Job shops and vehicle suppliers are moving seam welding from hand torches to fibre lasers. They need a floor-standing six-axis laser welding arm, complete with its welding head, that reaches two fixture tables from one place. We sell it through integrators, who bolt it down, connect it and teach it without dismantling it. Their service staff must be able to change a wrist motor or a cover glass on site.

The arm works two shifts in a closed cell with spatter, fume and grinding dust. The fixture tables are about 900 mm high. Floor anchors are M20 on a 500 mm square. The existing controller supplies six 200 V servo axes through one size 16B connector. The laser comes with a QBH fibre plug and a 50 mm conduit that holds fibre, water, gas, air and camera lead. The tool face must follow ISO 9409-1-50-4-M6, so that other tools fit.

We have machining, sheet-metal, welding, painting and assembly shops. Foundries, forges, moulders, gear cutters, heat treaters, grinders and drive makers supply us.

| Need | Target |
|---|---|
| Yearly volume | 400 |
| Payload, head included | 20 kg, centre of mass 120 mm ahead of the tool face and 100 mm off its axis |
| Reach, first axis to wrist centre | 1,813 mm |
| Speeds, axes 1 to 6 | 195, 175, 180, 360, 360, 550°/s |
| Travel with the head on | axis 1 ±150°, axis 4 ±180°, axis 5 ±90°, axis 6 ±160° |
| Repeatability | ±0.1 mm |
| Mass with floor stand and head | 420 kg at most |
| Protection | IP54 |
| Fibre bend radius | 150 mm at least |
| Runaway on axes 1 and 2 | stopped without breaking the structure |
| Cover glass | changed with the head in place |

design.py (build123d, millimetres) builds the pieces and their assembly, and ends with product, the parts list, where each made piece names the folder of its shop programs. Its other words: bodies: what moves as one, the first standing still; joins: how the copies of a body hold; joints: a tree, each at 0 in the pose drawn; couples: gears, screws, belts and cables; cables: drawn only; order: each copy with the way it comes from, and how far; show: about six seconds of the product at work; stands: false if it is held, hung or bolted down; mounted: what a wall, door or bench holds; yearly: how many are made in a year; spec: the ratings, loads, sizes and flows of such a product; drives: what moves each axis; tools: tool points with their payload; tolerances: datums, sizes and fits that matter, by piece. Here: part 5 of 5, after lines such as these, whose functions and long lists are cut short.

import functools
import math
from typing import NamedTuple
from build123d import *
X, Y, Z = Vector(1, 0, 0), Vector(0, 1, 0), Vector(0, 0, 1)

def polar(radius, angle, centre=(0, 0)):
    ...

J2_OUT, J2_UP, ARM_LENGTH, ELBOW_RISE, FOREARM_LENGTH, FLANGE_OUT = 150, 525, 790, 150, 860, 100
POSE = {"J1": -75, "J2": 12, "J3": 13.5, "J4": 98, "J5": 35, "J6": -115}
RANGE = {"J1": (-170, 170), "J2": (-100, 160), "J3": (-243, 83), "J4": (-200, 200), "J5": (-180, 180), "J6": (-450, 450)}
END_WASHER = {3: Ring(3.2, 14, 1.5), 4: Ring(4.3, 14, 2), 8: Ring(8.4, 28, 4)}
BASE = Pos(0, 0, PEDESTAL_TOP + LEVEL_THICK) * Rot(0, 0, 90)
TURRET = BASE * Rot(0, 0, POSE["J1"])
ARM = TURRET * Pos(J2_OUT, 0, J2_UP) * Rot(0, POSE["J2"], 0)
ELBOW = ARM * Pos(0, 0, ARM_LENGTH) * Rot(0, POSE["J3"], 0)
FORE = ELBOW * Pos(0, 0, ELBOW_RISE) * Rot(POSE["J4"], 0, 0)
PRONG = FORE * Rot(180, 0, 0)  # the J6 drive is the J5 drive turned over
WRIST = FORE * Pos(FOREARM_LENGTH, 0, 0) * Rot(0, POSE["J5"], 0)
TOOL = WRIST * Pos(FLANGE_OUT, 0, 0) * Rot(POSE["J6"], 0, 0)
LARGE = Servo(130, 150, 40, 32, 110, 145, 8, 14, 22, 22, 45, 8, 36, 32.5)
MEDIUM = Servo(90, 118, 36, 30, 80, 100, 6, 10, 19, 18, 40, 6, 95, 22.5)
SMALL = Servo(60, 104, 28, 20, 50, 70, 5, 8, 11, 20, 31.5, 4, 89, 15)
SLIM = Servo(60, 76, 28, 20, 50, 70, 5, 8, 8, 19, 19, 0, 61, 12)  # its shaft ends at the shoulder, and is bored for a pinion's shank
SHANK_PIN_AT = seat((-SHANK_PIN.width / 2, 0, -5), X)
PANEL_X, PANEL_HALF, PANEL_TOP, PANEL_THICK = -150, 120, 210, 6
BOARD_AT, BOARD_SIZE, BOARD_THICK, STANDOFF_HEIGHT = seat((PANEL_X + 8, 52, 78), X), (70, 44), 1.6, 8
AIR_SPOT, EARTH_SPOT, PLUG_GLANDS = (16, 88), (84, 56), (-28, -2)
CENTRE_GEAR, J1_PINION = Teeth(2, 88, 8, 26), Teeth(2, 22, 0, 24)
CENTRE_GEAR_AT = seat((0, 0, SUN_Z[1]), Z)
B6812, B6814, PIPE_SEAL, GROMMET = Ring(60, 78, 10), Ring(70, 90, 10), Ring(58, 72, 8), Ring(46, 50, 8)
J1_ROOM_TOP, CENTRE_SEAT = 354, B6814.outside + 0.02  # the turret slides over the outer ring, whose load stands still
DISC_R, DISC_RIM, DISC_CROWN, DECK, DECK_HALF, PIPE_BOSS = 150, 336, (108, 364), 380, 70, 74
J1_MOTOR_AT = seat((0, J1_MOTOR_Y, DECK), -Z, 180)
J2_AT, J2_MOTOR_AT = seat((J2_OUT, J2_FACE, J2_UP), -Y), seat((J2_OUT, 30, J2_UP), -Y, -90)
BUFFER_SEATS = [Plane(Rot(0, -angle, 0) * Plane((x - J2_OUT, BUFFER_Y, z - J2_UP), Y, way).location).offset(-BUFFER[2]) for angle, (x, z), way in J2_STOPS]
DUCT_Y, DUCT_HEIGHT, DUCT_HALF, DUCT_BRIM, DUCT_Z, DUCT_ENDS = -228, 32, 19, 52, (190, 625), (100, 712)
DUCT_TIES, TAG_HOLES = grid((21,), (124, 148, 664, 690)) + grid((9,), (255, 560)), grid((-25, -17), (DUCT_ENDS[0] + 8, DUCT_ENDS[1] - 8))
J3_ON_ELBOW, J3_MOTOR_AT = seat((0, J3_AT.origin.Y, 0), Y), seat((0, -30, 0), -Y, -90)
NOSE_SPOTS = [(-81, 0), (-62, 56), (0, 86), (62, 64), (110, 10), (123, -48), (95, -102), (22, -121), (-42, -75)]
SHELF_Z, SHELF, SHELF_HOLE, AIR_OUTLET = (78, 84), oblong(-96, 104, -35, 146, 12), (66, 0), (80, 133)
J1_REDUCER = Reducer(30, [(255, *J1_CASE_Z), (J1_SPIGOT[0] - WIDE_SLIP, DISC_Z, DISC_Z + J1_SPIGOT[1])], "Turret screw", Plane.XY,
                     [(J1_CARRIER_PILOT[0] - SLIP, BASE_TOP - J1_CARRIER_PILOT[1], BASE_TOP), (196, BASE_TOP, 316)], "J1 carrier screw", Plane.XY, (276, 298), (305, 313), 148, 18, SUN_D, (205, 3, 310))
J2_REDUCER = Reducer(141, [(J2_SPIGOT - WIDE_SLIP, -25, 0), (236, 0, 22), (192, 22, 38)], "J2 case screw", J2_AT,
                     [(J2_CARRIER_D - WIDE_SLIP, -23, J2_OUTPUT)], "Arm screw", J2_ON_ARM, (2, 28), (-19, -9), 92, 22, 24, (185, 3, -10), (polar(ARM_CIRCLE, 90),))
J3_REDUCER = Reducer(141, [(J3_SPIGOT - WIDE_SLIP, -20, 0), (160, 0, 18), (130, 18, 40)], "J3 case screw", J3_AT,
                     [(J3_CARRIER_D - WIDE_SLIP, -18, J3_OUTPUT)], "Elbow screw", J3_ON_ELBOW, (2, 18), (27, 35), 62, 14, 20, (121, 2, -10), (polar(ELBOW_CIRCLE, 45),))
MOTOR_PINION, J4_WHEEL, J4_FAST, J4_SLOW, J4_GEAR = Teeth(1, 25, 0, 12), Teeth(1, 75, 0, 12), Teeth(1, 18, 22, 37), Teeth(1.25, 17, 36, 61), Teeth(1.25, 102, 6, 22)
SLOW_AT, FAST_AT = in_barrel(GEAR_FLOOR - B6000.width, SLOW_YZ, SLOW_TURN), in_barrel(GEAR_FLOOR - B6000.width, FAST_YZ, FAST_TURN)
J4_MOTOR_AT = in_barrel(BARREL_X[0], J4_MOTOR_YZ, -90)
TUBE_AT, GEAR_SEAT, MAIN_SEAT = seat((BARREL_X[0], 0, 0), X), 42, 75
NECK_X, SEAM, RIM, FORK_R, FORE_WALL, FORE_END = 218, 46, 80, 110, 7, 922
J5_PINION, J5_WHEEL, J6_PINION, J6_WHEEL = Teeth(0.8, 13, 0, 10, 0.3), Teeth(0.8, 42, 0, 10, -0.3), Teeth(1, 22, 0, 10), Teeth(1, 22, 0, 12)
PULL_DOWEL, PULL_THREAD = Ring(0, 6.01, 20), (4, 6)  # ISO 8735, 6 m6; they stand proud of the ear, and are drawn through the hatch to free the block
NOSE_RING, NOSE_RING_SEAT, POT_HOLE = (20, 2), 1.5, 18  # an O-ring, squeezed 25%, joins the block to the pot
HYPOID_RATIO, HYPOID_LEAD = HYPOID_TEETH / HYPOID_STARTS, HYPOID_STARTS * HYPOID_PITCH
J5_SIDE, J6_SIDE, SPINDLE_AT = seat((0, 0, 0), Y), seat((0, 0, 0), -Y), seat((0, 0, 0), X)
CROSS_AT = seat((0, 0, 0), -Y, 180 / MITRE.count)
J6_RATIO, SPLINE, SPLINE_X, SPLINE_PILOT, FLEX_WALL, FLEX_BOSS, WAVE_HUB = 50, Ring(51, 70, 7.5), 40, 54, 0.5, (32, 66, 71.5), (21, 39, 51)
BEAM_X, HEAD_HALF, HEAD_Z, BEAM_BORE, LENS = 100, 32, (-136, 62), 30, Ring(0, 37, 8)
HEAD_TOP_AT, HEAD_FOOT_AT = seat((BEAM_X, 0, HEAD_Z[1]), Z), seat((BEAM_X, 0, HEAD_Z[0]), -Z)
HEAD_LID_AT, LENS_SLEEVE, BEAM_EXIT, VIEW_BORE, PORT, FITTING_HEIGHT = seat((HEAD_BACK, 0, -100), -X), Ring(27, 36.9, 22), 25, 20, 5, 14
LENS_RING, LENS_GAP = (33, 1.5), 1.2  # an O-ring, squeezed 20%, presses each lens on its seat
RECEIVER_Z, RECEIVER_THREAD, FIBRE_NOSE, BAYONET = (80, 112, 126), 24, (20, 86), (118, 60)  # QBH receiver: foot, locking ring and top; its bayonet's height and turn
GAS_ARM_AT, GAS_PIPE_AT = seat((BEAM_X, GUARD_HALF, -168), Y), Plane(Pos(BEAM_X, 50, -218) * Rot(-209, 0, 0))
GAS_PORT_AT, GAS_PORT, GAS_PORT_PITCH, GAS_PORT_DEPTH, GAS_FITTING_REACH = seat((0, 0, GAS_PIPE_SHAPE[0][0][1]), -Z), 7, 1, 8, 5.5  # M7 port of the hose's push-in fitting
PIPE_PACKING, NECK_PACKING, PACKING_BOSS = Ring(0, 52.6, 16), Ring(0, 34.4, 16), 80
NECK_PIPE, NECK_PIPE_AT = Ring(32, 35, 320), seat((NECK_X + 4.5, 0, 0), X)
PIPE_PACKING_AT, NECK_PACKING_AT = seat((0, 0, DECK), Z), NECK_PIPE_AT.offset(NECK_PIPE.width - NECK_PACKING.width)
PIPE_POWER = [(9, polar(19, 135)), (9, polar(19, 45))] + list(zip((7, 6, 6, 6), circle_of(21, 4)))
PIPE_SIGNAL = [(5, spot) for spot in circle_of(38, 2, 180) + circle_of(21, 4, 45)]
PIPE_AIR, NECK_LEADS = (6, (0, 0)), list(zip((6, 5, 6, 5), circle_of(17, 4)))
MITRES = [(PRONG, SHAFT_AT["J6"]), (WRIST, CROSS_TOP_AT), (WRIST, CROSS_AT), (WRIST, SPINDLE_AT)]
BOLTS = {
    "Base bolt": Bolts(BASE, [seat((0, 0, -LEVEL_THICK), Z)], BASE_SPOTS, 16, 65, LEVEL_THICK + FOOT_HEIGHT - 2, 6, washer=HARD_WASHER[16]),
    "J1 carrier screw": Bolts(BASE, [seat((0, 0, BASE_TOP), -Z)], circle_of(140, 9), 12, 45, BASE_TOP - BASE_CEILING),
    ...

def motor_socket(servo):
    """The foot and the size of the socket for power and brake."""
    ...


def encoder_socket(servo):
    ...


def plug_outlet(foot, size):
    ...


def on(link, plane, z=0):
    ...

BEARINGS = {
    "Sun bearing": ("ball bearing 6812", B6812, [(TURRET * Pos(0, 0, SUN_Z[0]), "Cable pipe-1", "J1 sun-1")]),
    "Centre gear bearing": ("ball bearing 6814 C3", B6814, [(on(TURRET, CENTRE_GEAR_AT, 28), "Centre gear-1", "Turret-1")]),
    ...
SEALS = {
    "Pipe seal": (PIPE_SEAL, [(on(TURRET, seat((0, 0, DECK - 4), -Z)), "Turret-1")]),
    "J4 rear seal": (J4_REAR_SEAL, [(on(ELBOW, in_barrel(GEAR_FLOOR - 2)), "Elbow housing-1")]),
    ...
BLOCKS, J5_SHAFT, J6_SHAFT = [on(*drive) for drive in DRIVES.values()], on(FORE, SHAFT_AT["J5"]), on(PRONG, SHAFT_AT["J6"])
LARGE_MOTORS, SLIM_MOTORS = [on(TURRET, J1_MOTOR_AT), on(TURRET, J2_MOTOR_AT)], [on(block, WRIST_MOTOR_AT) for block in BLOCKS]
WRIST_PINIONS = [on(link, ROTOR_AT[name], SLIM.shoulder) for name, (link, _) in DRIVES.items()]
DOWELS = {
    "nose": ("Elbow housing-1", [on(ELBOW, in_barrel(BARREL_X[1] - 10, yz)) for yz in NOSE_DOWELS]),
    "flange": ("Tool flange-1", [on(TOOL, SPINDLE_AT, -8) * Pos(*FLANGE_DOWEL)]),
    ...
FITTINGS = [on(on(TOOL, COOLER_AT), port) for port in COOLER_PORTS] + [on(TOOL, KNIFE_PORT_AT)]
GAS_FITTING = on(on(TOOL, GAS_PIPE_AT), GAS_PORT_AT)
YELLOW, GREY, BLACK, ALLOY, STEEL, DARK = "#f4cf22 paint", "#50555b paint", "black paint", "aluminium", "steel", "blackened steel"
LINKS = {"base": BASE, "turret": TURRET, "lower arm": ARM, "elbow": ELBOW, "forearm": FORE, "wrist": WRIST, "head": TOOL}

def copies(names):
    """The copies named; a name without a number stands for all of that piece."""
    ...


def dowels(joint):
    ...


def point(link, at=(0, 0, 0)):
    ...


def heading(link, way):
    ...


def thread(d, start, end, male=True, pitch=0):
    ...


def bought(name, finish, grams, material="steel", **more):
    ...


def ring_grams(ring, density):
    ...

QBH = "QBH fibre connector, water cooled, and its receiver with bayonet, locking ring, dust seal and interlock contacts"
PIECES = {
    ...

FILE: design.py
    "Standoff": bought("hexagon spacer M3 x 8, male and female", "brass", 1.5, "brass", threads=[thread(3, 0, -PANEL_THICK), thread(3, STANDOFF_HEIGHT, 2, False)]),
    **{name: bought("push-in bulkhead air fitting M12 x 1", "chrome", 35, "brass", threads=[thread(12, 0, -9, pitch=1)]) for name in ("Air inlet", "Air outlet")},
    "Grommet": bought("rubber grommet for a 50 hole", "black rubber", 5, "rubber NBR"),
    "Pipe packing": bought("slit multi-cable sealing insert for a 50 hole", "black rubber", 30, "rubber NBR"),
    "Neck packing": bought("slit multi-cable sealing insert for a 32 hole", "black rubber", 15, "rubber NBR"),
    "Hose fitting": bought("push-in hose fitting M5", "chrome", 5, "brass", threads=[thread(PORT, 0, -3)]),
    "Gas fitting": bought("push-in hose fitting M7", "chrome", 6, "brass", threads=[thread(GAS_PORT, 0, -GAS_FITTING_REACH, pitch=GAS_PORT_PITCH)]),
    "Earth lug": bought("ring terminal M6, 5.5 mm2", "brass", 4, "copper"),
    "Eyebolt": bought("eyebolt DIN 580 M10", "zinc steel", 110, threads=[thread(10, 0, -17)]),
    "Core plug": bought("sealing cap DIN 443, 56", YELLOW, 68),
    "J2 buffer": bought("polyurethane stop pad 26 x 36 x 12, 95 Shore A", "black rubber", 13, "TPU"),
    "Dowel": {"bought": "ISO2338 6x16"},

    "Carrier dowel": {"bought": "ISO2338 10x30"},
    "Pull dowel": bought("dowel pin with pulling thread ISO 8735 6x20", STEEL, 3.8, threads=[thread(PULL_THREAD[0], PULL_DOWEL.width, PULL_DOWEL.width - PULL_THREAD[1], False)]),
    "Block O-ring": {"bought": "ORING {}x{}".format(*NOSE_RING)},
    "Lens O-ring": {"bought": "ORING {}x{}".format(*LENS_RING)},
    "Lens": bought("fused silica lens, 37 mm cell, coated for 1070 nm", "clear", 19, "glass"),
    "Beam splitter": bought("dichroic beam splitter in a 30 mm cell", "clear", 40, "glass"),
    "Cover glass": bought("protective window 30 x 2", "clear", 3, "glass"),
    "Viewer mirror": bought("45 degree rod mirror 20", "chrome", 10, "glass"),
    "Glass seal": bought("spring-loaded face seal 26 x 30 x 3.4", "black rubber", 1, "rubber FKM"),
    "Fibre plug": bought(QBH, "stainless steel", 320),
    "Fibre receiver": bought(QBH, ALLOY, 150, "aluminium", threads=[thread(RECEIVER_THREAD, RECEIVER_Z[0], RECEIVER_Z[0] - 8, pitch=1)]),
    "Camera": bought("CCD camera 12 V 2 W with lens", BLACK, 300, "aluminium", threads=[thread(VIEW_BORE, 0, -6, pitch=1)]),
    **{f"J{k + 1} O-ring": {"bought": f"ORING {r.o_ring[0]}x{r.o_ring[1]}"} for k, r in enumerate((J1_REDUCER, J2_REDUCER, J3_REDUCER))},
    **{f"{name} key": bought(f"parallel key DIN 6885 A {size}, hardened", STEEL, grams) for name, size, grams in (("Idler", "4x4x10", 1), ("Tube", "6x6x25", 7), ("Drive", "5x5x10", 1.8), ("Wrist", "3x3x8", 0.5))},
    **{f"{name} end washer": bought(f"wide washer {END_WASHER[d].bore} x {END_WASHER[d].outside}", DARK, ring_grams(END_WASHER[d], 7.85)) for name, d in (("Small", 4), ("Wrist", 3), ("Large", 8))},
    **{f"{name} {which}": bought(sold, STEEL, ring_grams(ring, share)) for name, (sold, ring, _) in BEARINGS.items() for which, share in (("inner", 2), ("outer", 3.4))},
    **{name: bought(f"radial lip seal {ring.bore} x {ring.outside} x {ring.width}", "black rubber", ring_grams(ring, 1.5), "rubber NBR") for name, (ring, _) in SEALS.items()},
    **{name: {"bought": f"{b.kind} M{b.d}x{b.length}", "finish": DARK} for name, b in BOLTS.items()},
}

BODIES = {name: copies(names) for name, names in {
    "base": "Pedestal foot, Pedestal column, Pedestal gusset, Pedestal top, Levelling plate, Base, Base bolt, Base washer, Cable pipe, Pipe screw, J1 stop pin, J1 stop screw, J1 inlet plug, J1 reducer carrier, "
            "J1 reducer crank, J1 reducer disc, J1 carrier screw, Connector plate, Panel screw, Base socket, Base plug, Socket screw, Battery box, Battery cell, Battery box screw, "
            "Battery cap, Battery cap screw, Cell spring, Grommet-1, Battery board, Standoff, Board screw, Air inlet, Earth lug, Earth screw, Spare earth screw",
    "turret": "Turret, J1 reducer case, J1 O-ring, Turret screw, J1 stop dog, Dog screw, J1 zero tab, Zero tab screw, Eyebolt, Turret plug, Shoulder stator-1, Shoulder brake-1, Shoulder encoder-1, J1 motor screw, "
              "Shoulder stator-2, Shoulder brake-2, Shoulder encoder-2, J2 motor screw, J2 reducer case, J2 O-ring, J2 case screw, Turret cover, Cover inner side, Cover outer side, "
              "Cover pad, Cable hood, Hood side, Cable flap, Turret cover screw, Cover pad screw, J1 grease plug, J2 inlet plug, Pipe packing",
    "lower arm": "Lower arm, J2 reducer carrier, J2 reducer crank, J2 reducer disc, Arm screw, Arm washer, Carrier dowel-1, J2 grease plug, Hub plug, Flank screw, J3 grease plug, Core plug, J2 stop block, J2 stop screw, J2 buffer, Buffer screw, Harness duct, Duct screw, "
                 "J3 reducer case, J3 O-ring, J3 case screw",
    "elbow": "Elbow housing, J3 reducer carrier, J3 reducer crank, J3 reducer disc, Elbow screw, Elbow washer, Carrier dowel-2, J3 stator, J3 brake, J3 encoder, J3 motor screw, J3 inlet plug, J4 stator, J4 brake, J4 encoder, "
             "J4 motor screw, Elbow nose, Nose screw, Seal retainer, Retainer screw, Oil plug, J4 cover left, J4 cover right, J4 cover back, Hutch screw, Cable tray, Tray screw, "
             "Elbow shelf, Shelf screw, Grommet-2, Air outlet, Harness stay, Stay screw, Harness rest, Rest screw, J4 grease plug",
    "forearm": "Forearm, J4 tube, Tube key, J4 gear, J4 scissor gear, Scissor spring, J4 spacer, J4 shim, J4 clamp ring, Clamp ring screw, Neck screw, Neck plate, Neck plate screw, Gear case, Gear case screw, Gear case lid, "
               "Lid screw, Forearm cover, Forearm cover screw, Wrist stator-1, Wrist brake-1, Wrist encoder-1, Wrist stator-2, Wrist brake-2, Wrist encoder-2, Wrist motor mount-1, "
               "Wrist motor mount-2, J5 motor screw, J6 motor screw, J5 mount screw, J6 mount screw, Pinion block-1, Pinion block-2, J5 block screw, J6 block screw, "
               "J5 tie screw, J6 tie screw, Block O-ring, Thrust bearing housing ring, Pinion shim, J5 shim-1, J6 trunnion, Trunnion screw, J5 oil plug, J6 oil plug, Neck pipe, Neck packing, Pull dowel",
    "wrist": "Wrist body, J5 trunnion, J5 ring gear, J5 ring screw, J5 shim-2, Wrist oil plug, Input retainer, Input retainer screw, Circular spline, Spline screw, J6 cartridge, J6 cap, Cartridge screw",
    "head": "Tool flange, J6 shim, J6 hub, Flexspline, Flexspline screw, Head bracket, Flange screw, Head body, Head screw, Head lid, Head lid screw, "
            "Collimator tube, Collimator screw, Fibre receiver, Fibre plug, Lens-1, Lens-2, Lens O-ring, Lens sleeve, Beam splitter, Splitter screw, Lens plate, Glass housing, Guard screw, Glass drawer, Cover glass, Glass seal, Drawer screw, "
            "Air knife, Knife screw, Knife lip, Knife lip screw, Plenum lid, Plenum screw, Water cooler, Cooler screw, Hose fitting, Viewer block, Viewer mirror, Mirror screw, Viewer screw, Camera, Gas arm, Gas arm screw, "
            "Gas pipe, Gas pipe screw, Gas fitting",
    "J1 centre gear": "Centre gear, J1 sun, Centre gear screw",
    "J1 rotor": "Shoulder rotor-1, J1 pinion, Large end washer, J1 pinion screw",
    "J2 rotor": "Shoulder rotor-2, J2 input gear, J2 input screw",
    "J3 rotor": "J3 rotor, J3 input gear, J3 input screw",
    "J4 slow shaft": "J4 slow shaft, J4 wheel-2, Idler key-2",
    "J4 fast shaft": "J4 fast shaft, J4 wheel-1, Idler key-1",
    "J4 rotor": "J4 rotor, Motor pinion-1, Small end washer-1, J4 pinion screw",
    "J5 pinion shaft": "J5 hypoid pinion, Wrist key-7, J5 wheel, J5 wheel washer, J5 wheel nut, Thrust bearing shaft ring-1, Thrust bearing shaft ring-2",
    "J5 rotor": "Wrist rotor-1, J5 pinion, Shank pin-1",
    "J6 input shaft": "J6 input shaft, Mitre gear-4, Mitre shim-4, Wave generator, Wrist key-5, Wrist key-6, Wrist end washer-4, Wrist end washer-5, Input mitre screw, Wave generator screw",
    "J6 cross shaft": "Cross shaft, Cross spacer, Mitre gear-2, Mitre gear-3, Mitre shim-2, Mitre shim-3, Wrist key-3, Wrist key-4, Wrist end washer-2, Wrist end washer-3, Cross mitre screw",
    "J6 pinion shaft": "J6 drive shaft, Mitre gear-1, Mitre shim-1, J6 wheel, Wrist key-1, Wrist key-2, Wrist end washer-1, Wrist end washer-6, Drive mitre screw, J6 wheel screw, "
                       "Thrust bearing shaft ring-3, Thrust bearing shaft ring-4",
    "J6 rotor": "Wrist rotor-2, J6 pinion, Shank pin-2",
}.items()}
SEATED = [(f"{name} {which}-{k + 1}", place[n]) for name, (_, _, places) in BEARINGS.items() for k, place in enumerate(places) for n, which in ((1, "inner"), (2, "outer"))]
SEATED += [(f"{name}-{k + 1}", housing) for name, (_, places) in SEALS.items() for k, (_, housing) in enumerate(places)]
SEATED += [(needle, f"Pinion block-{k // 2 + 1}") for k, needle in enumerate(copies("Needle bearing"))]
SEATED += [(dowel, host) for joint, (host, _) in DOWELS.items() for dowel in copies(dowels(joint))]
SLID_IN = copies("Centre gear bearing outer-1, Idler bearing inner-3, Idler bearing inner-4")
BODIES = {name: members + [ring for ring, host in SEATED if host in members] for name, members in BODIES.items()}


def joined(how, host, names):
    return [[copy, *copies(host), how] for copy in copies(names)]


def axis(name, parent, child, way):
    return {"name": name, "type": "hinge", "on": parent, "moves": child, "at": point(LINKS[child]), "axis": heading(LINKS[child], way), "range": [end - POSE[name] for end in RANGE[name]]}


def shaft_hinge(body, parent, place, way=Z):
    return {"name": body, "type": "hinge", "on": parent, "moves": body, "at": point(place), "axis": heading(place, way)}


def geared(follows, drive, ratio, between, **more):
    return {"follows": follows, "drive": drive, "ratio": ratio, "between": copies(between), **more}


def way_on(body, *points):
    return [(body, Vector(*point(LINKS[body], at))) for at in points]


def tangents(way):
    runs = [(b[1] - a[1]).normalized() for a, b in zip(way, way[1:])]
    return [(a + b).normalized() for a, b in zip(runs[:1] + runs, runs + runs[-1:])]


def cable(d, finish, way):
    return {"d": d, "finish": finish, "through": [[body, list(at), list(tangent)] for (body, at), tangent in zip(way, tangents(way))]}


def strand(way, radius, angle):
    """One cable's way in a round bundle."""
    side, out = Vector(1, 0, 0), []
    for (body, at), tangent in zip(way, tangents(way)):
        side = (side - tangent * side.dot(tangent)).normalized()
        u, v = polar(radius, angle)
        out.append((body, at + side * u + tangent.cross(side) * v))
    return out


def riser(spot):
    """From the base's connector in a hanging loop and up the cable pipe, all of which twists with J1, and through the turret's packing."""
    u, v = spot
    loop = [polar(42 - u, 45, (-142, 98))] + [polar(50 + u, angle, (-50, 88)) for angle in range(180, 361, 45)]
    half_way = Vector(u, v, 280).rotate(Axis.Z, POSE["J1"] / 2)
    return (way_on("base", (-142, 40 + v, 140 - 0.7 * u), *[(x, v + 40 - 8 * k, z) for k, (x, z) in enumerate(loop)], (u, v, 190), half_way)
            + way_on("turret", *[(u, v, DECK + z) for z in (-10, 0, PIPE_PACKING.width, PIPE_PACKING.width + 4)]))


def through_neck(k):
    return way_on("forearm", *[(x, *NECK_LEADS[k][1]) for x in (190, NECK_X, *(NECK_PACKING_AT.origin.X + past for past in (0, NECK_PACKING.width, NECK_PACKING.width + 4)))])


def into(body, motor_at, socket):
    """A lead's last stretch, straight into its plug."""
    return [(body, on(motor_at, plug_outlet(*socket), z).position) for z in (5, 0)]


def into_fitting(k):
    return [("head", on(FITTINGS[k], Plane.XY, FITTING_HEIGHT + z).position) for z in (6, 0)]


LOWER_SLEEVE = way_on("turret", (-86, -88, 394), (-88, -152, 368), (-53, -201, 312), (15, -217, 279), (80, -235, 290)) + way_on("lower arm", (10, -238, -160), (2, -232, -45), (0, -233, 108))
UPPER_SLEEVE = (way_on("lower arm", (0, -243, 704), (14, -238, 754), (64, -210, 775), (134, -172, 770), (217, -138, 775))  # a free loop that stays outside the arm as the elbow folds
                + way_on("elbow", (272, -130, 72), (290, -110, 116), (258, -86, 126), (238, -84, 86), (236, -70, 40), (222, -48, 16)))
TRUNK = (way_on("turret", (-10, 0, 430), (-48, 0, 446), (-78, -8, 412), (-84, -44, 386)) + LOWER_SLEEVE
         + way_on("lower arm", (0, -243, 190), (0, -243, 300), (0, -243, 620)) + UPPER_SLEEVE + way_on("elbow", (186, -24, 2), (150, -6, -4)))
UP_THE_ELBOW = TRUNK + way_on("elbow", (108, 0, -2), (76, 0, 26), (*SHELF_HOLE, 70))
J4_SLEEVE = way_on("elbow", (56, 0, 100), (38, 0, 120), (42, 0, 148))
TO_J4 = UP_THE_ELBOW + J4_SLEEVE + way_on("elbow", (70, 0, 156), (102, 0, ELBOW_RISE))
MOTORS = [("turret", LARGE_MOTORS[0], LARGE), ("turret", LARGE_MOTORS[1], LARGE), ("elbow", on(ELBOW, J3_MOTOR_AT), MEDIUM),
          ("elbow", on(ELBOW, J4_MOTOR_AT), SMALL), ("forearm", SLIM_MOTORS[0], SLIM), ("forearm", SLIM_MOTORS[1], SLIM)]
MOTOR_WAYS = [
    way_on("turret", (-22, 18, 426), (-48, 22, 438), (-74, 30, 428), (-84, 50, 417)),
    way_on("turret", (22, 17, 420), (44, 26, 430), (70, 36, 432), (90, 60, 440)),
    strand(TRUNK, 8.5, 0) + way_on("elbow", (95, 24, -80), (10, 26, -100), (-52, 32, -78), (-56, 58, -60)),
    strand(UP_THE_ELBOW, 8.5, 90) + way_on("elbow", (58, 8, 100), (28, 26, 106)),
    strand(TO_J4, 8.5, 180) + through_neck(0) + way_on("forearm", (562, 17, -8), (568, 40, -26), (582, 60, -35), (602, 68, -34), (619, 66, -37)),
    strand(TO_J4, 8.5, 270) + through_neck(2) + way_on("forearm", (562, -17, 8), (568, -40, 24), (582, -60, 32), (602, -69, 30), (629, -79, 32)),
]
ENCODER_WAYS = [
    way_on("turret", (-27, 3, 414), (-44, 22, 416), (-62, 42, 424), (-80, 52, 450), (-82, 60, 540), (-64, 72, 578)),
    way_on("turret", (28, 5, 413), (46, 20, 412), (66, 32, 404), (100, 70, 400), (104, 170, 420), (108, 222, 458)),
    strand(TRUNK, 8.5, 45) + way_on("elbow", (95, 46, -70), (35, 100, -84), (-30, 112, -70), (-38, 132, -48)),
    strand(UP_THE_ELBOW, 8.5, 135) + way_on("elbow", (56, 16, 94), (10, 30, 96), (-26, 34, 112)),
    strand(TO_J4, 8.5, 315) + through_neck(3) + way_on("forearm", (559, 6, -15), (558, 34, -32), (562, 62, -34), (568, 63, -38)),
    strand(TO_J4, 8.5, 225) + through_neck(1) + way_on("forearm", (559, -6, 15), (558, -34, 30), (562, -62, 32), (576, -73, 31)),
]


def leads(holes_in_packing, ways, socket):
    return [cable(d, "black rubber", riser(spot) + way + into(body, at, socket(servo))) for (d, spot), way, (body, at, servo) in zip(holes_in_packing, ways, MOTORS)]


CONDUIT = (way_on("base", (30, 450, -336), (50, 324, -304), (70, 264, -180), (90, 238, -70), (110, 210, 120), (100, 210, 286), (50, 250, 374), (-30, 306, 374), (-130, 324, 305), (-220, 272, 212), (-275, 170, 160), (-290, 60, 151), (-290, -47, 190))
           + way_on("turret", (55, -310, 260), (120, -315, 360))
           + way_on("lower arm", (18, -305, -33), (18, -290, 125), (20, -286, 292), (32, -286, 444), (26, -286, 563), (-30, -292, 651), (-123, -270, 684), (-206, -200, 656), (-247, -110, 570), (-213, -20, 475), (-122, 60, 433), (-25, 130, 464))
           + way_on("elbow", (102, 195, -160), (85, 190, 66), (90, 135, 224), (128, 60, 278), (195, 20, 294), (333, 30, 290)) + way_on("forearm", (459, 93, -84), (552, 40, -90), (640, 0, -88)))
# The fibre keeps a radius of 150 where it leaves the conduit and where it passes behind the wrist
FIBRE_ARCH = way_on("elbow", (66, 204, -30), (12, 190, 95), (24, 135, 238), (123, 50, 314), (234, 20, 334), (395, 40, 314)) + way_on("forearm", (514, 88, -104), (640, 34, -104))
PAST_THE_WRIST = way_on("forearm", (738, -15, -122), (813, -16, -138)) + way_on("head", (-18, 96, 45), (16, 22, 51), (25, -6, 52), (48, -75, 52), (63, -117, 69))
HEAD_LOOP = way_on("head", (79, -172, 120), (80, -203, 209), (90, -185, 312), (100, -120, 394), (100, -52, 404), (100, -10, 372))
TO_THE_HEAD = CONDUIT[-1:] + PAST_THE_WRIST + HEAD_LOOP
WATER = [
    strand(TO_THE_HEAD, 8, 20)[:9] + strand(TO_THE_HEAD, 11, 300)[9:] + way_on("head", (86, 14, 320), (80, 12, 280), (80, 12, 252)),
    strand(TO_THE_HEAD, 8, 100)[:9] + strand(TO_THE_HEAD, 13, 200)[9:] + way_on("head", (116, 4, 320), (118, -14, 240), (114, -32, 150), (114, -38, 70), (125, -45, 31), (145, -58, 5), (168, -62, -30), (180, -52, -68), (168, -41, -96)) + into_fitting(1),
]
# Gas and air take the same wide loop, which pays out as J5 and J6 move, and come down beside the head
GAS = (strand(TO_THE_HEAD, 14, 60)[:-1] + way_on("head", (92, 20, 380), (90, 54, 339), (86, 52, 291), (76, 36, 231), (64, 36, 170), (62, 42, 80), (64, 56, 10), (76, 92, -48), (86, 109, -101), (96, 98, -146), (100, 72, -179))
       + [("head", on(GAS_FITTING, Plane.XY, FITTING_HEIGHT).position)])
AIR = (strand(TO_THE_HEAD, 13, 335)[:-1]
       + way_on("head", (84, 14, 374), (80, 42, 330), (74, 38, 284), (64, 26, 225), (55, 30, 165), (54, 40, 80), (56, 42, 0), (62, 55, -60), (62, 79, -98), (56, 74, -134), (42, 44, -176), (44, 23, -195)) + into_fitting(2))


def tie(z):
    return way_on("lower arm", (-50, -234, z + 14), (-24, -264, z + 10), (-2, -303, z + 5), (22, -313, z), (47, -292, z - 3), (52, -234, z - 6))


def band(way, k, radius, along=0):
    """A tie round a bundle, near its k-th point."""
    ring = Plane(way[k][1], z_dir=tangents(way)[k]).offset(along)
    return [(way[k][0], ring.from_local_coords(polar(radius, angle))) for angle in range(0, 361, 40)]


def coupling(way, k, length):
    """A short stretch of a hose, from its k-th point."""
    return [way[k], (way[k][0], way[k][1] + tangents(way)[k] * length)]


def put(names, link=Pos(), way=Z, travel=60, **more):
    return {"put": [names] if names[0] == "@" else copies(names), "from": heading(link, way), "travel": travel, **more}


def steer(names, link, *moves):
    """Put in by several straight moves, listed from its place outward."""
    return {"put": [names] if names[0] == "@" else copies(names), "path": [heading(link, move) for move in moves]}


def drive_in(*names):
    return [put(", ".join(f"{name}-{n * len(b.spots) + k + 1}" for k in range(len(b.spots))), b.link, plane.z_dir, b.length + max(b.sunk, -b.grip) + 2)
            for name in names for b in [BOLTS[name]] for n, plane in enumerate(b.planes)]


def group(name, *steps):
    return {"group": name, "steps": list(steps)}


def bearing(name, k=1):
    return f"{name} inner-{k}, {name} outer-{k}"


def motor(name, k=1):
    return ", ".join(f"{name} {part}-{k}" for part in ("stator", "rotor", "brake", "encoder"))


def reducer_group(name, link, way, *steps):
    return group(f"{name} reducer", put(", ".join(f"{name} reducer {part}" for part in ("case", "carrier", "crank", "disc"))), put(f"{name} O-ring", link, way), *steps)


def thrust_bearing(k):
    return f"Thrust bearing housing ring-{k}, Thrust bearing shaft ring-{k}"


def drive_steps(name, k, pin_way, *wheel_steps):
    """A wrist drive is built on the bench: the motor on its mount, the shaft in its block, then the two together."""
    block = BLOCKS[k - 1]
    return (group(f"{name} motor", put(f"Wrist motor mount-{k}"), put(motor("Wrist", k), block), *drive_in(f"{name} motor screw"), put(f"Pinion shim-{k}", block, -Z), put(thrust_bearing(2 * k), block, -Z),
                  put(f"{name} pinion", block, -Z), put(f"Shank pin-{k}", on(WRIST_PINIONS[k - 1], SHANK_PIN_AT), pin_way, 20)),
            group(f"{name} drive", put(f"Pinion block-{k}"), put(f"Needle bearing-{2 * k - 1}", block, -Z), put(f"@{name} shaft", block, Z, 150), put(f"Needle bearing-{2 * k}", block), put(dowels(f"{name} mount"), block),
                  put(thrust_bearing(2 * k - 1), block), put(f"{name} wheel", block), *wheel_steps, put(f"@{name} motor", block), *drive_in(f"{name} mount screw", f"{name} tie screw"), put(f"Block O-ring-{k}", block, -Z)))


def fit_drive(name, k, *moves):
    """It goes down through the hatch and forward against the pot's wall, and is dowelled there."""
    block = BLOCKS[k - 1]
    return steer(f"@{name} drive", block, *moves, (100, 0, 0)), put(f"Pull dowel-{2 * k - 1}, Pull dowel-{2 * k}", block, X), *drive_in(f"{name} block screw")


def fit_mitre(k, key_copy, travel=30):
    place = on(*MITRES[k - 1])
    return put(f"Mitre shim-{k}", place, -Z, travel), put(f"Wrist key-{key_copy}", place, X, 6), put(f"Mitre gear-{k}", place, -Z, travel), put(f"Wrist end washer-{k}", place, -Z, travel)


ORDER = [
    put("Pedestal foot"), put("Pedestal column"), put("Pedestal gusset", travel=300), put("Pedestal top"), put("Levelling plate"),
    reducer_group("J1", BASE, Z),
    group("base", put("Base"), put("@J1 reducer"), *drive_in("J1 carrier screw"), put("Cable pipe", BASE, -Z, 400), *drive_in("Pipe screw"), put("Grommet-1", BASE, -Z, 240),
          put("J1 stop pin", travel=160), *drive_in("J1 stop screw", "J1 inlet plug")),
    put("@base"), put("Base washer"), *drive_in("Base bolt"),
    group("centre gear", put("J1 sun"), put(bearing("Sun bearing"), BASE, -Z), put("Centre gear"), *drive_in("Centre gear screw"), put(bearing("Centre gear bearing"))),
    put("@centre gear", travel=120),
    group("turret", put("Turret"), put("Pipe seal, J1 stop dog, J1 zero tab", BASE, -Z, 100), *drive_in("Dog screw", "Zero tab screw", "Turret plug", "J1 grease plug", "J2 inlet plug"), put("Eyebolt")),
    put("@turret", travel=140), *drive_in("Turret screw"), put("Pipe packing"),
    group("J1 motor", put(motor("Shoulder")), put("J1 pinion", BASE, -Z), put("Large end washer", BASE, -Z), *drive_in("J1 pinion screw")),
    put("@J1 motor", travel=340), *drive_in("J1 motor screw"),
    reducer_group("J2", TURRET, Y, put("Carrier dowel-1", ARM, -Y)), put("@J2 reducer", TURRET, -Y, 200), *drive_in("J2 case screw"),
    group("J2 motor", put(motor("Shoulder", 2)), put("J2 input gear", TURRET, -Y), *drive_in("J2 input screw")),
    put("@J2 motor", TURRET, Y, 300), *drive_in("J2 motor screw"),
    reducer_group("J3", ARM, -Y, put("Carrier dowel-2", ELBOW, Y)),
    group("lower arm", put("Lower arm"), put("Core plug", ARM, Y), put("J2 stop block", ARM, Y), *drive_in("J2 stop screw"),
          *[put(f"J2 buffer-{k + 1}", on(ARM, flank)) for k, flank in enumerate(BUFFER_SEATS)], *drive_in("Buffer screw", "J2 grease plug", "Hub plug", "Flank screw", "J3 grease plug"), put("@J3 reducer", ARM, Y), *drive_in("J3 case screw")),
    put("@lower arm", ARM, -Y, 200), put("Arm washer", ARM, -Y), *drive_in("Arm screw"),
    group("J4 fast shaft", put("J4 fast shaft"), put("Idler key-1", on(ELBOW, FAST_AT), X), put("J4 wheel-1", ELBOW, -X), put(bearing("Idler bearing", 1), ELBOW, -X)),
    group("J4 slow shaft", put("J4 slow shaft"), put("Idler key-2", on(ELBOW, SLOW_AT), X), put("J4 wheel-2", ELBOW, -X), put(bearing("Idler bearing", 2), ELBOW, -X)),
    group("J4 motor", put(motor("J4")), put("Motor pinion-1", ELBOW, X), put("Small end washer-1", ELBOW, X), *drive_in("J4 pinion screw")),
    # A jig holds the two idlers in mesh by their front journals. The housing is warmed to 90 C to take them, and shrinks onto their rear bearings
    group("J4 idlers", put("@J4 fast shaft"), put("@J4 slow shaft", ELBOW, (SLOW_AT.origin - FAST_AT.origin).normalized())),
    group("elbow", put("Elbow housing"), put("J4 rear seal, " + dowels("nose"), ELBOW, X, 80), put("@J4 idlers", ELBOW, X, 80), *drive_in("Oil plug", "J3 inlet plug")),
    put("@elbow", ELBOW, Y), put("Elbow washer", ELBOW, Y), *drive_in("Elbow screw"), put("Cable tray, Harness rest", ELBOW, Y, 200), *drive_in("Tray screw", "Rest screw"),
    group("J3 motor", put(motor("J3")), put("J3 input gear", ELBOW, -Y), *drive_in("J3 input screw")),
    put("@J3 motor", ELBOW, Y, 280), *drive_in("J3 motor screw"),
    group("J6 input", put("J6 input shaft"), put(bearing("J6 input bearing"), WRIST, -X), *fit_mitre(4, 5), *drive_in("Input mitre screw"), put("Wrist key-6", WRIST, Y)),
    group("tool flange", put("Tool flange"), put(dowels("flange"), TOOL, X), put("J6 shim", WRIST, -X)),
    group("J6 spindle", put("J6 cartridge"), put(bearing("J6 main bearing"), WRIST, X), put("J6 cap", WRIST, X), put("J6 seal", WRIST, X), put("@tool flange", WRIST, X), put("J6 hub", WRIST, -X),
          put("Flexspline, Circular spline", WRIST, -X), *drive_in("Flexspline screw", "Spline screw")),
    group("wrist", put("Wrist body"), put("@J6 input", WRIST, X, 80), put("Input retainer", WRIST, X), *drive_in("Input retainer screw"), put("Wave generator", WRIST, X), put("Wrist end washer-5", WRIST, X),
          *drive_in("Wave generator screw"), put("@J6 spindle", WRIST, X, 80), *drive_in("Cartridge screw", "Wrist oil plug"), put(dowels("trunnion"), WRIST, Y), put("J5 trunnion", WRIST, Y), put(dowels("ring"), WRIST, Y),
          put("J5 shim-2", WRIST, -Y), put(bearing("J5 bearing", 2), WRIST, -Y), put("J5 seal-2", WRIST, -Y)),
    group("J5 shaft", put("J5 hypoid pinion"), put("Wrist key-7", J5_SHAFT, X)),
    *drive_steps("J5", 1, Z, put("J5 wheel washer", J5_SHAFT), put("J5 wheel nut", J5_SHAFT)),
    group("J6 shaft", put("J6 drive shaft"), put("Wrist key-2", J6_SHAFT, X)),
    *drive_steps("J6", 2, Z, put("Wrist end washer-6", J6_SHAFT), *drive_in("J6 wheel screw"), *fit_mitre(1, 1)[:2]),
    group("cross shaft", put("Cross shaft"), put(bearing("Cross bearing", 2), PRONG, Y), *fit_mitre(2, 4), drive_in("Cross mitre screw")[0], put("Cross spacer", PRONG, -Y)),
    group("J6 trunnion", put("J6 trunnion"), put("@cross shaft", PRONG, Y), put(bearing("Cross bearing", 1), PRONG, -Y), *fit_mitre(3, 3), drive_in("Cross mitre screw")[1]),
    group("gear case", put("Gear case"), put(dowels("fork"), PRONG, -Y), *fit_drive("J6", 2, (0, 0, 36)),
          *[steer(name, PRONG, (25, 0, 0), (0, 50, 0)) for name in ("Mitre gear-1", "Wrist end washer-1")], put("Drive mitre screw", PRONG, X, 80),
          put("@J6 trunnion", PRONG, -Y), *drive_in("Trunnion screw", "J6 oil plug")),
    group("nose", put("Elbow nose"), put(bearing("J4 main bearing"), ELBOW, X), put("J4 front seal", ELBOW, X), put("Seal retainer", ELBOW, X), *drive_in("Retainer screw", "J4 grease plug"),
          put(bearing("Idler bearing", 3), ELBOW, -X), put(bearing("Idler bearing", 4), ELBOW, -X)),
    group("J4 gear", put("J4 gear"), put("Scissor spring", FORE, X), put("J4 scissor gear", FORE, X), put(dowels("scissor"), FORE, X)),
    group("neck pipe", put("Neck pipe"), put("Neck packing", FORE, X)),
    group("forearm", put("Forearm"), put("@neck pipe", FORE, -X, NECK_PIPE.width + 10), put("J4 tube", FORE, -X), *drive_in("Neck screw", "J5 oil plug"), put("J5 shim-1", FORE, -Y), put(bearing("J5 bearing"), FORE, -Y), put("J5 seal-1", FORE, -Y),
          *fit_drive("J5", 1, (0, 0, 30), (9, 0, 0), (0, -3.5, 0)), put("@wrist", FORE, -Y, 140), put("J5 ring gear", FORE, Y), *drive_in("J5 ring screw"),
          put("@gear case", FORE, -Y, 80), *drive_in("Gear case screw"), put("@nose", FORE, -X, 130),
          put("Tube key", on(FORE, TUBE_AT), X, 120), put("@J4 gear", FORE, -X, 90), put("J4 spacer", FORE, -X)),
    put("@forearm", FORE, X, 100), *[steer(f"Nose screw-{k + 1}", ELBOW, (50, 0, 0), (0, 2 * y, 2 * z)) for k, (y, z) in enumerate(NOSE_SPOTS)],
    *[steer(ring, ELBOW, (-20, 0, 0), (0, 0, 150)) for ring in ("J4 shim", bearing("J4 rear bearing"))], put("J4 clamp ring", FORE, -X), *drive_in("Clamp ring screw"),
    put("@J4 motor", ELBOW, -X, 260), *drive_in("J4 motor screw"),
    put("Gear case lid", PRONG, Y), put("Neck plate", PRONG, Y), *drive_in("Lid screw", "Neck plate screw"), put("Forearm cover", FORE, Y), *drive_in("Forearm cover screw"),
    put("Harness stay", ELBOW, X), *drive_in("Stay screw"), put("Harness duct", ARM, -Y), *drive_in("Duct screw"),
    put("Elbow shelf", ELBOW, -X, 220), *drive_in("Shelf screw"), put("Grommet-2, Air outlet", ELBOW, Z),
    group("J4 cover", put("J4 cover right"), put("J4 cover left", ELBOW, Y), put("J4 cover back", ELBOW, -X)), put("@J4 cover", ELBOW, Z, 200), *drive_in("Hutch screw"),
    group("turret cover", put("Turret cover"), put("Cover inner side", TURRET, -Y), put("Cover outer side", TURRET, Y, 100), put("Cable hood, Cover pad", TURRET, -Y),
          put("Hood side", TURRET, -X), put("Cable flap", TURRET, -Z, 100)),
    put("@turret cover", TURRET, Z, 320), *drive_in("Turret cover screw", "Cover pad screw"),
    group("connector plate", put("Connector plate"), put("Base socket, Base plug", BASE, -X), *drive_in("Socket screw"), put("Air inlet", BASE, -X), put("Standoff", BASE, X), put("Battery board", BASE, X),
          *drive_in("Board screw"), put("Battery box", BASE, X), *drive_in("Battery box screw"), put("Cell spring", BASE, -X, 80), put("Battery cell", BASE, -X), put("Battery cap", BASE, -X), *drive_in("Battery cap screw")),
    put("@connector plate", BASE, -X, 100), *drive_in("Panel screw"), put("Earth lug", BASE, -X), *drive_in("Earth screw", "Spare earth screw"),
    put("Head bracket", TOOL, X), *drive_in("Flange screw"),
    group("drawer", put("Glass drawer"), put("Cover glass", TOOL, Z), put("Glass seal", TOOL, Z)),
    group("viewer", put("Viewer block"), put("Viewer mirror", TOOL, -Y), *drive_in("Mirror screw"), put("Camera", TOOL, Z)),
    group("head", put("Head body"), put("Beam splitter", TOOL, Z), *drive_in("Splitter screw"), put("Lens-1", TOOL, Z), put("Lens O-ring-1", TOOL, Z), put("Collimator tube", TOOL, Z), *drive_in("Collimator screw"),
          put("Fibre receiver", TOOL, Z), put("Fibre plug", TOOL, Z, turn={"at": point(on(TOOL, HEAD_TOP_AT)), "axis": heading(TOOL, Z), "angle": BAYONET[1]}),
          put("Lens-2", TOOL, -Z), put("Lens O-ring-2", TOOL, -Z), put("Lens sleeve", TOOL, -Z), put("Lens plate", TOOL, -Z), put("Glass housing", TOOL, -Z), *drive_in("Guard screw"),
          put("Air knife", TOOL, -Z), *drive_in("Knife screw"), put("Plenum lid", TOOL, Y), *drive_in("Plenum screw"), put("Knife lip, Water cooler", TOOL, -Y), *drive_in("Knife lip screw", "Cooler screw"),
          *[put(f"Hose fitting-{k + 1}", place, Z, 5) for k, place in enumerate(FITTINGS)], put("Head lid", TOOL, -X), *drive_in("Head lid screw"), put("@viewer", TOOL, Y), *drive_in("Viewer screw"),
          put("@drawer", TOOL, -Y, 80), *drive_in("Drawer screw"), put("Gas arm", TOOL, Y), *drive_in("Gas arm screw"), put("Gas pipe", on(TOOL, GAS_PIPE_AT), -Z, 100), *drive_in("Gas pipe screw"),
          put("Gas fitting", GAS_FITTING, Z, 8)),
    put("@head", TOOL, X), *drive_in("Head screw"),
]


def move(seconds, *angles, **more):
    return {"move": dict(zip(POSE, angles)), "seconds": seconds, **more}


product = {
    "name": "Six-axis laser welding arm",
    "yearly": 400,
    "pieces": PIECES,
    "bodies": BODIES,
    "joins": [
        *joined("weld", "Pedestal column", "Pedestal foot, Pedestal top, Pedestal gusset"),  # MIG fillets
        *joined("weld", "Pedestal foot", "Pedestal gusset"),
        *joined("weld", "Pedestal top", "Pedestal gusset"),
        *joined("weld", "Turret cover", "Cover inner side, Cover outer side"),  # TIG, ground flush
        *joined("weld", "Cover inner side", "Cable hood, Hood side, Cover pad"),
        *joined("weld", "Cable hood", "Hood side"),
        *joined("weld", "J4 cover right", "J4 cover left, J4 cover back"),
        *joined("weld", "J4 cover left", "J4 cover back"),
        *joined("glue", "Cable hood", "Cable flap"),
        *joined("glue", "Lower arm", "Core plug"),  # driven in with sealant
        *joined("glue", "Cable pipe", "Grommet-1"),
        *joined("glue", "Elbow shelf", "Grommet-2"),
        *joined("glue", "Forearm", "Neck pipe"),  # epoxy, which also seals it
        *joined("glue", "Wrist rotor-1", "J5 pinion"),  # retaining compound; the cross pins take the torque
        *joined("glue", "Wrist rotor-2", "J6 pinion"),
        *joined("glue", "J4 fast shaft", "Idler bearing inner-3"),  # medium-strength, oil-proof retaining compound against creep; the shoulders locate the rings
        *joined("glue", "J4 slow shaft", "Idler bearing inner-4"),
        *joined("press", "Battery box", "Cell spring"),
        *joined("press", "Turret", "Pipe packing"),
        *joined("press", "Neck pipe", "Neck packing"),
        *joined("press", "Forearm", "Pull dowel-1, Pull dowel-2"),
        *joined("press", "Gear case", "Pull dowel-3, Pull dowel-4"),
        *joined("press", "J2 reducer carrier", "Carrier dowel-1"),
        *joined("press", "J3 reducer carrier", "Carrier dowel-2"),
        *joined("press", "Wrist rotor-1", "Shank pin-1"),
        *joined("press", "Wrist rotor-2", "Shank pin-2"),
        *joined("press", "Glass drawer", "Glass seal"),
        *joined("press", "J4 fast shaft", "J4 wheel-1"),
        *joined("press", "J4 slow shaft", "J4 wheel-2"),
        *joined("press", "J4 tube", "J4 gear"),
        *[[ring, host, "press"] for ring, host in SEATED if ring not in SLID_IN],  # seats that are drawn at nominal size are made k5 or M7
    ],
    "joints": [  # the controller keeps each axis in its range, and the arm off the pedestal and off itself; with this head its soft limits are 105 each way on J5 and, for the hoses' loop, 180 each way on J6; the hard stops of J1 and J2 lie beyond
        axis("J1", "base", "turret", Z), axis("J2", "turret", "lower arm", Y), axis("J3", "lower arm", "elbow", Y),
        axis("J4", "elbow", "forearm", X), axis("J5", "forearm", "wrist", Y), axis("J6", "wrist", "head", X),
        shaft_hinge("J1 centre gear", "turret", on(TURRET, CENTRE_GEAR_AT)), shaft_hinge("J1 rotor", "turret", on(TURRET, J1_MOTOR_AT), -Z),
        shaft_hinge("J2 rotor", "turret", on(TURRET, J2_MOTOR_AT), -Z), shaft_hinge("J3 rotor", "elbow", on(ELBOW, J3_MOTOR_AT), -Z),
        shaft_hinge("J4 slow shaft", "elbow", on(ELBOW, SLOW_AT)), shaft_hinge("J4 fast shaft", "elbow", on(ELBOW, FAST_AT)), shaft_hinge("J4 rotor", "elbow", on(ELBOW, J4_MOTOR_AT)),
        shaft_hinge("J5 pinion shaft", "forearm", J5_SHAFT), shaft_hinge("J5 rotor", "forearm", SLIM_MOTORS[0], -Z),
        shaft_hinge("J6 input shaft", "wrist", on(WRIST, SPINDLE_AT)), shaft_hinge("J6 cross shaft", "wrist", on(WRIST, CROSS_AT)),
        shaft_hinge("J6 pinion shaft", "forearm", J6_SHAFT), shaft_hinge("J6 rotor", "forearm", SLIM_MOTORS[1], -Z),
    ],

    "couples": [
        geared("J1 centre gear", "J1", -J1_REDUCER.ratio, "J1 sun, J1 reducer carrier", unit=True),
        geared("J1 rotor", "J1 centre gear", -CENTRE_GEAR.count / J1_PINION.count, "J1 pinion, Centre gear"),
        geared("J2 rotor", "J2", J2_REDUCER.ratio, "J2 input gear, J2 reducer carrier", unit=True),
        geared("J3 rotor", "J3", J3_REDUCER.ratio - 1, "J3 input gear, J3 reducer carrier", unit=True),
        geared("J4 slow shaft", "J4", -J4_GEAR.count / J4_SLOW.count, "J4 slow shaft, J4 gear"),
        geared("J4 fast shaft", "J4 slow shaft", -J4_WHEEL.count / J4_FAST.count, "J4 fast shaft, J4 wheel-2"),
        geared("J4 rotor", "J4 fast shaft", -J4_WHEEL.count / MOTOR_PINION.count, "Motor pinion-1, J4 wheel-1"),
        geared("J5 pinion shaft", "J5", -HYPOID_RATIO, "J5 hypoid pinion, J5 ring gear"),
        geared("J5 rotor", "J5 pinion shaft", -J5_WHEEL.count / J5_PINION.count, "J5 pinion, J5 wheel"),
        geared("J6 input shaft", "J6", -J6_RATIO, "Wave generator, Flexspline", unit=True),
        geared("J6 cross shaft", "J6 input shaft", -1, "Mitre gear-3, Mitre gear-4"),
        geared("J6 pinion shaft", "J6 cross shaft", 1, "Mitre gear-1, Mitre gear-2"),
        geared("J6 rotor", "J6 pinion shaft", -1, "J6 pinion, J6 wheel"),
    ],
    "drives": [  # the amplifier limits each motor to what its gearing bears
        {"joint": "J1", "by": ["Shoulder stator-1", "Shoulder rotor-1"], "rated": 980, "peak": 2450, "speed": 195, "brake": True},
        {"joint": "J2", "by": ["Shoulder stator-2", "Shoulder rotor-2"], "rated": 1400, "peak": 3500, "speed": 175, "brake": True},
        {"joint": "J3", "by": ["J3 stator-1", "J3 rotor-1"], "rated": 480, "peak": 1200, "speed": 180, "brake": True},
        {"joint": "J4", "by": ["J4 stator-1", "J4 rotor-1"], "rated": 90, "peak": 160, "speed": 360, "brake": True},
        {"joint": "J5", "by": ["Wrist stator-1", "Wrist rotor-1"], "rated": 65, "peak": 110, "speed": 360, "brake": True},
        {"joint": "J6", "by": ["Wrist stator-2", "Wrist rotor-2"], "rated": 30, "peak": 45, "speed": 550, "brake": True, "with": "J5"},
    ],
    "tools": [{"on": "Tool flange-1", "at": point(TOOL), "payload_kg": 20}],
    # Rails, all from the controller cabinet through the base's connector:
    #   200 V three-phase from the six-axis amplifier: J1 and J2 12 A (35 A peak, 2.5 mm2), J3 5 A (1.5 mm2), J4 to J6 3 A (0.75 mm2), each by its motor lead;
    #   90 V, 0.4 A a brake, from the amplifier's brake outputs, on a pair in the same lead;
    #   5 V, 0.3 A an encoder, and its serial pair to the axis card, by its encoder lead;
    #   6 V, 1 mA from the four cells through the battery board, on a pair in each encoder lead, while the cabinet is off;
    #   12 V, 0.2 A for the camera, from the laser source through the conduit.
    # The connector's four modules: two of 3 x 40 A and 4 x 10 A for J1, J2 and four brakes; one of 20 x 16 A for J3 to J6 and two brakes; one of 25 screened poles for the encoders.
    # The laser's 24 V fibre interlock runs in the fibre's jacket, and the QBH receiver closes it only while the plug is locked.
    # The cabinet's two-channel stop chain drops the amplifier's contactors and the brake supply, and its breakers protect the rails; the cells have their fuse on the board.
    # The earth lead ends on its own screw, and each motor lead carries an earth core. Arm and beam work inside a closed, interlocked cell.
    "cables": [
        *leads(PIPE_POWER, MOTOR_WAYS, motor_socket),
        *leads(PIPE_SIGNAL, ENCODER_WAYS, encoder_socket),
        cable(3, "red plastic", way_on("base", (-112, -30, 112), (-112, 0, 102), (-122, 24, 82), (-140, 30, 78))),  # cells to board
        cable(4, "red plastic", way_on("base", (-140, 72, 78), (-120, 72, 90), (-118, 70, 120), (-142, 68, 132))),  # board to harness
        *[cable(16, "black rubber", way_on("base", (-205, 40 - u, 62), (-207, 38 - u, 10), (-226, 42 - u / 2, -90), (-290, 42 - u / 2, -260), (-440, 40 - u, -353))) for u in PLUG_GLANDS],  # power, signal
        cable(6, "#7fbf8f plastic", way_on("base", (-159.5, -108, 56), (-184, -160, 50), (-210, -218, 4), (-222, -266, -46), (-260, -320, -250), (-340, -366, -358))),  # earth
        cable(8, "black rubber", way_on("base", (230, 150, -186), (150, 214, -190), (120, 288, -206), (120, 359, -225), (120, 389, -250), (120, 362, -278), (130, 297, -276), (200, 240, -310), (290, 220, -338))),
        cable(46, "#c9c9cf fabric", LOWER_SLEEVE),
        cable(36, "#c9c9cf fabric", UPPER_SLEEVE),
        cable(26, "#c9c9cf fabric", J4_SLEEVE),
        cable(50, "#26262a plastic", CONDUIT),
        cable(11, "#f0d020 plastic", CONDUIT[:-8] + FIBRE_ARCH + strand(TO_THE_HEAD, 4, 240)[1:-1] + HEAD_LOOP[-1:] + way_on("head", (BEAM_X, 0, HEAD_Z[1] + 275))),  # fibre
        *[cable(10, "#1858d8 plastic", hose[:8]) for hose in WATER],  # cooling water, feed and return
        *[cable(13, "brass", [hose[7], ("head", hose[7][1] * 0.75 + hose[8][1] * 0.25)]) for hose in WATER],  # hose reducers
        *[cable(6, "white plastic", hose[7:]) for hose in WATER],
        cable(6, "white plastic", way_on("head", (80, 12, 222), (78, 10, 204), (70, -14, 180), (84, -56, 150), (96, -72, 105), (100, -52, 62), (100, -39, 10), (100, -38, -50))),  # fibre plug to cooler
        cable(6, "black plastic", way_on("base", (-147, -16, 88), (-126, -14, 84), (-106, 2, 68)) + riser(PIPE_AIR[1])[3:] + TRUNK + way_on("elbow", (114, 40, -10), (86, 106, 2), (*AIR_OUTLET, 44), (*AIR_OUTLET, 75))),  # air for tools
        cable(6, "black rubber", strand(TO_THE_HEAD, 10, 160)[:-1] + way_on("head", (100, 49, 366), (100, 122, 284), (100, 144, 200), (100, 126, 156), (100, 96, 146))),  # camera
        cable(6, "white plastic", GAS),  # shield gas
        cable(6, "white plastic", AIR),  # air knife
        cable(11, "black plastic", coupling(GAS, 8, -36)), cable(11, "#2030a0 plastic", coupling(GAS, -5, 30)),  # push-in unions
        cable(4, "white plastic", band(CONDUIT, -5, 26)),
        cable(2.5, "black plastic", band(FIBRE_ARCH, 3, 7)),
        *[cable(2.5, "black plastic", band(TO_THE_HEAD, k, 17, along)) for k, along in ((6, 6), (9, 30), (12, 14))],  # ties round the fibre and its hoses
        *[cable(3, "black plastic", band(sleeve, 0, radius, along)) for sleeve, radius in ((LOWER_SLEEVE, 24), (UPPER_SLEEVE, 19)) for along in (16, 26)],
        *[cable(3, "#55555c plastic", tie(z)) for z in (238, 278, 322)],
        *[cable(3, "black plastic", way_on("lower arm", *[(x, DUCT_Y - DUCT_HEIGHT - 1.5, z) for x in (-half, half)])) for half, z in DUCT_TIES],  # harness ties
        *[cable(3, "black plastic", way_on("lower arm", *tail)) for tail in (((-10, -290, 634), (-95, -290, 592)), ((8, -288, 606), (-85, -290, 535)))],  # tails of the conduit's ties
    ],
    "order": ORDER,
    "tolerances": {"Turret": {"features": [{"at": [CENTRE_SEAT / 2, 0, J1_ROOM_TOP + B6814.width / 2], "size": "JS6"}]}},
    "show": [
        move(1, 0, 17, 11, 39, 26, -41),
        *[move(0.7, *angles, steady=True) for angles in ((-10, 15, 14, 30, 31, -38), (-20, 15, 14, 20, 36, -34), (-30, 17, 11, 11, 41, -31))],
        move(0.9, -80, -5, -10, -20, 10, 20),
        move(1.6, 95, -15, -30, -60, -20, 70),
        move(1.2, 0, 0, 0, 0, 0, 0),
    ],
    "stands": False,
    "mounted": ["Pedestal foot-1"],
    "spec": {"grams": 250000 + 120500 + 4500, "volts": 200, "watts": 1000, "ip": 54,
             "flows": [{"of": "water", "bar": 4, "in": point(FITTINGS[0], (0, 0, 10)), "out": point(FITTINGS[1], (0, 0, 10)), "bore": 2}]},
}
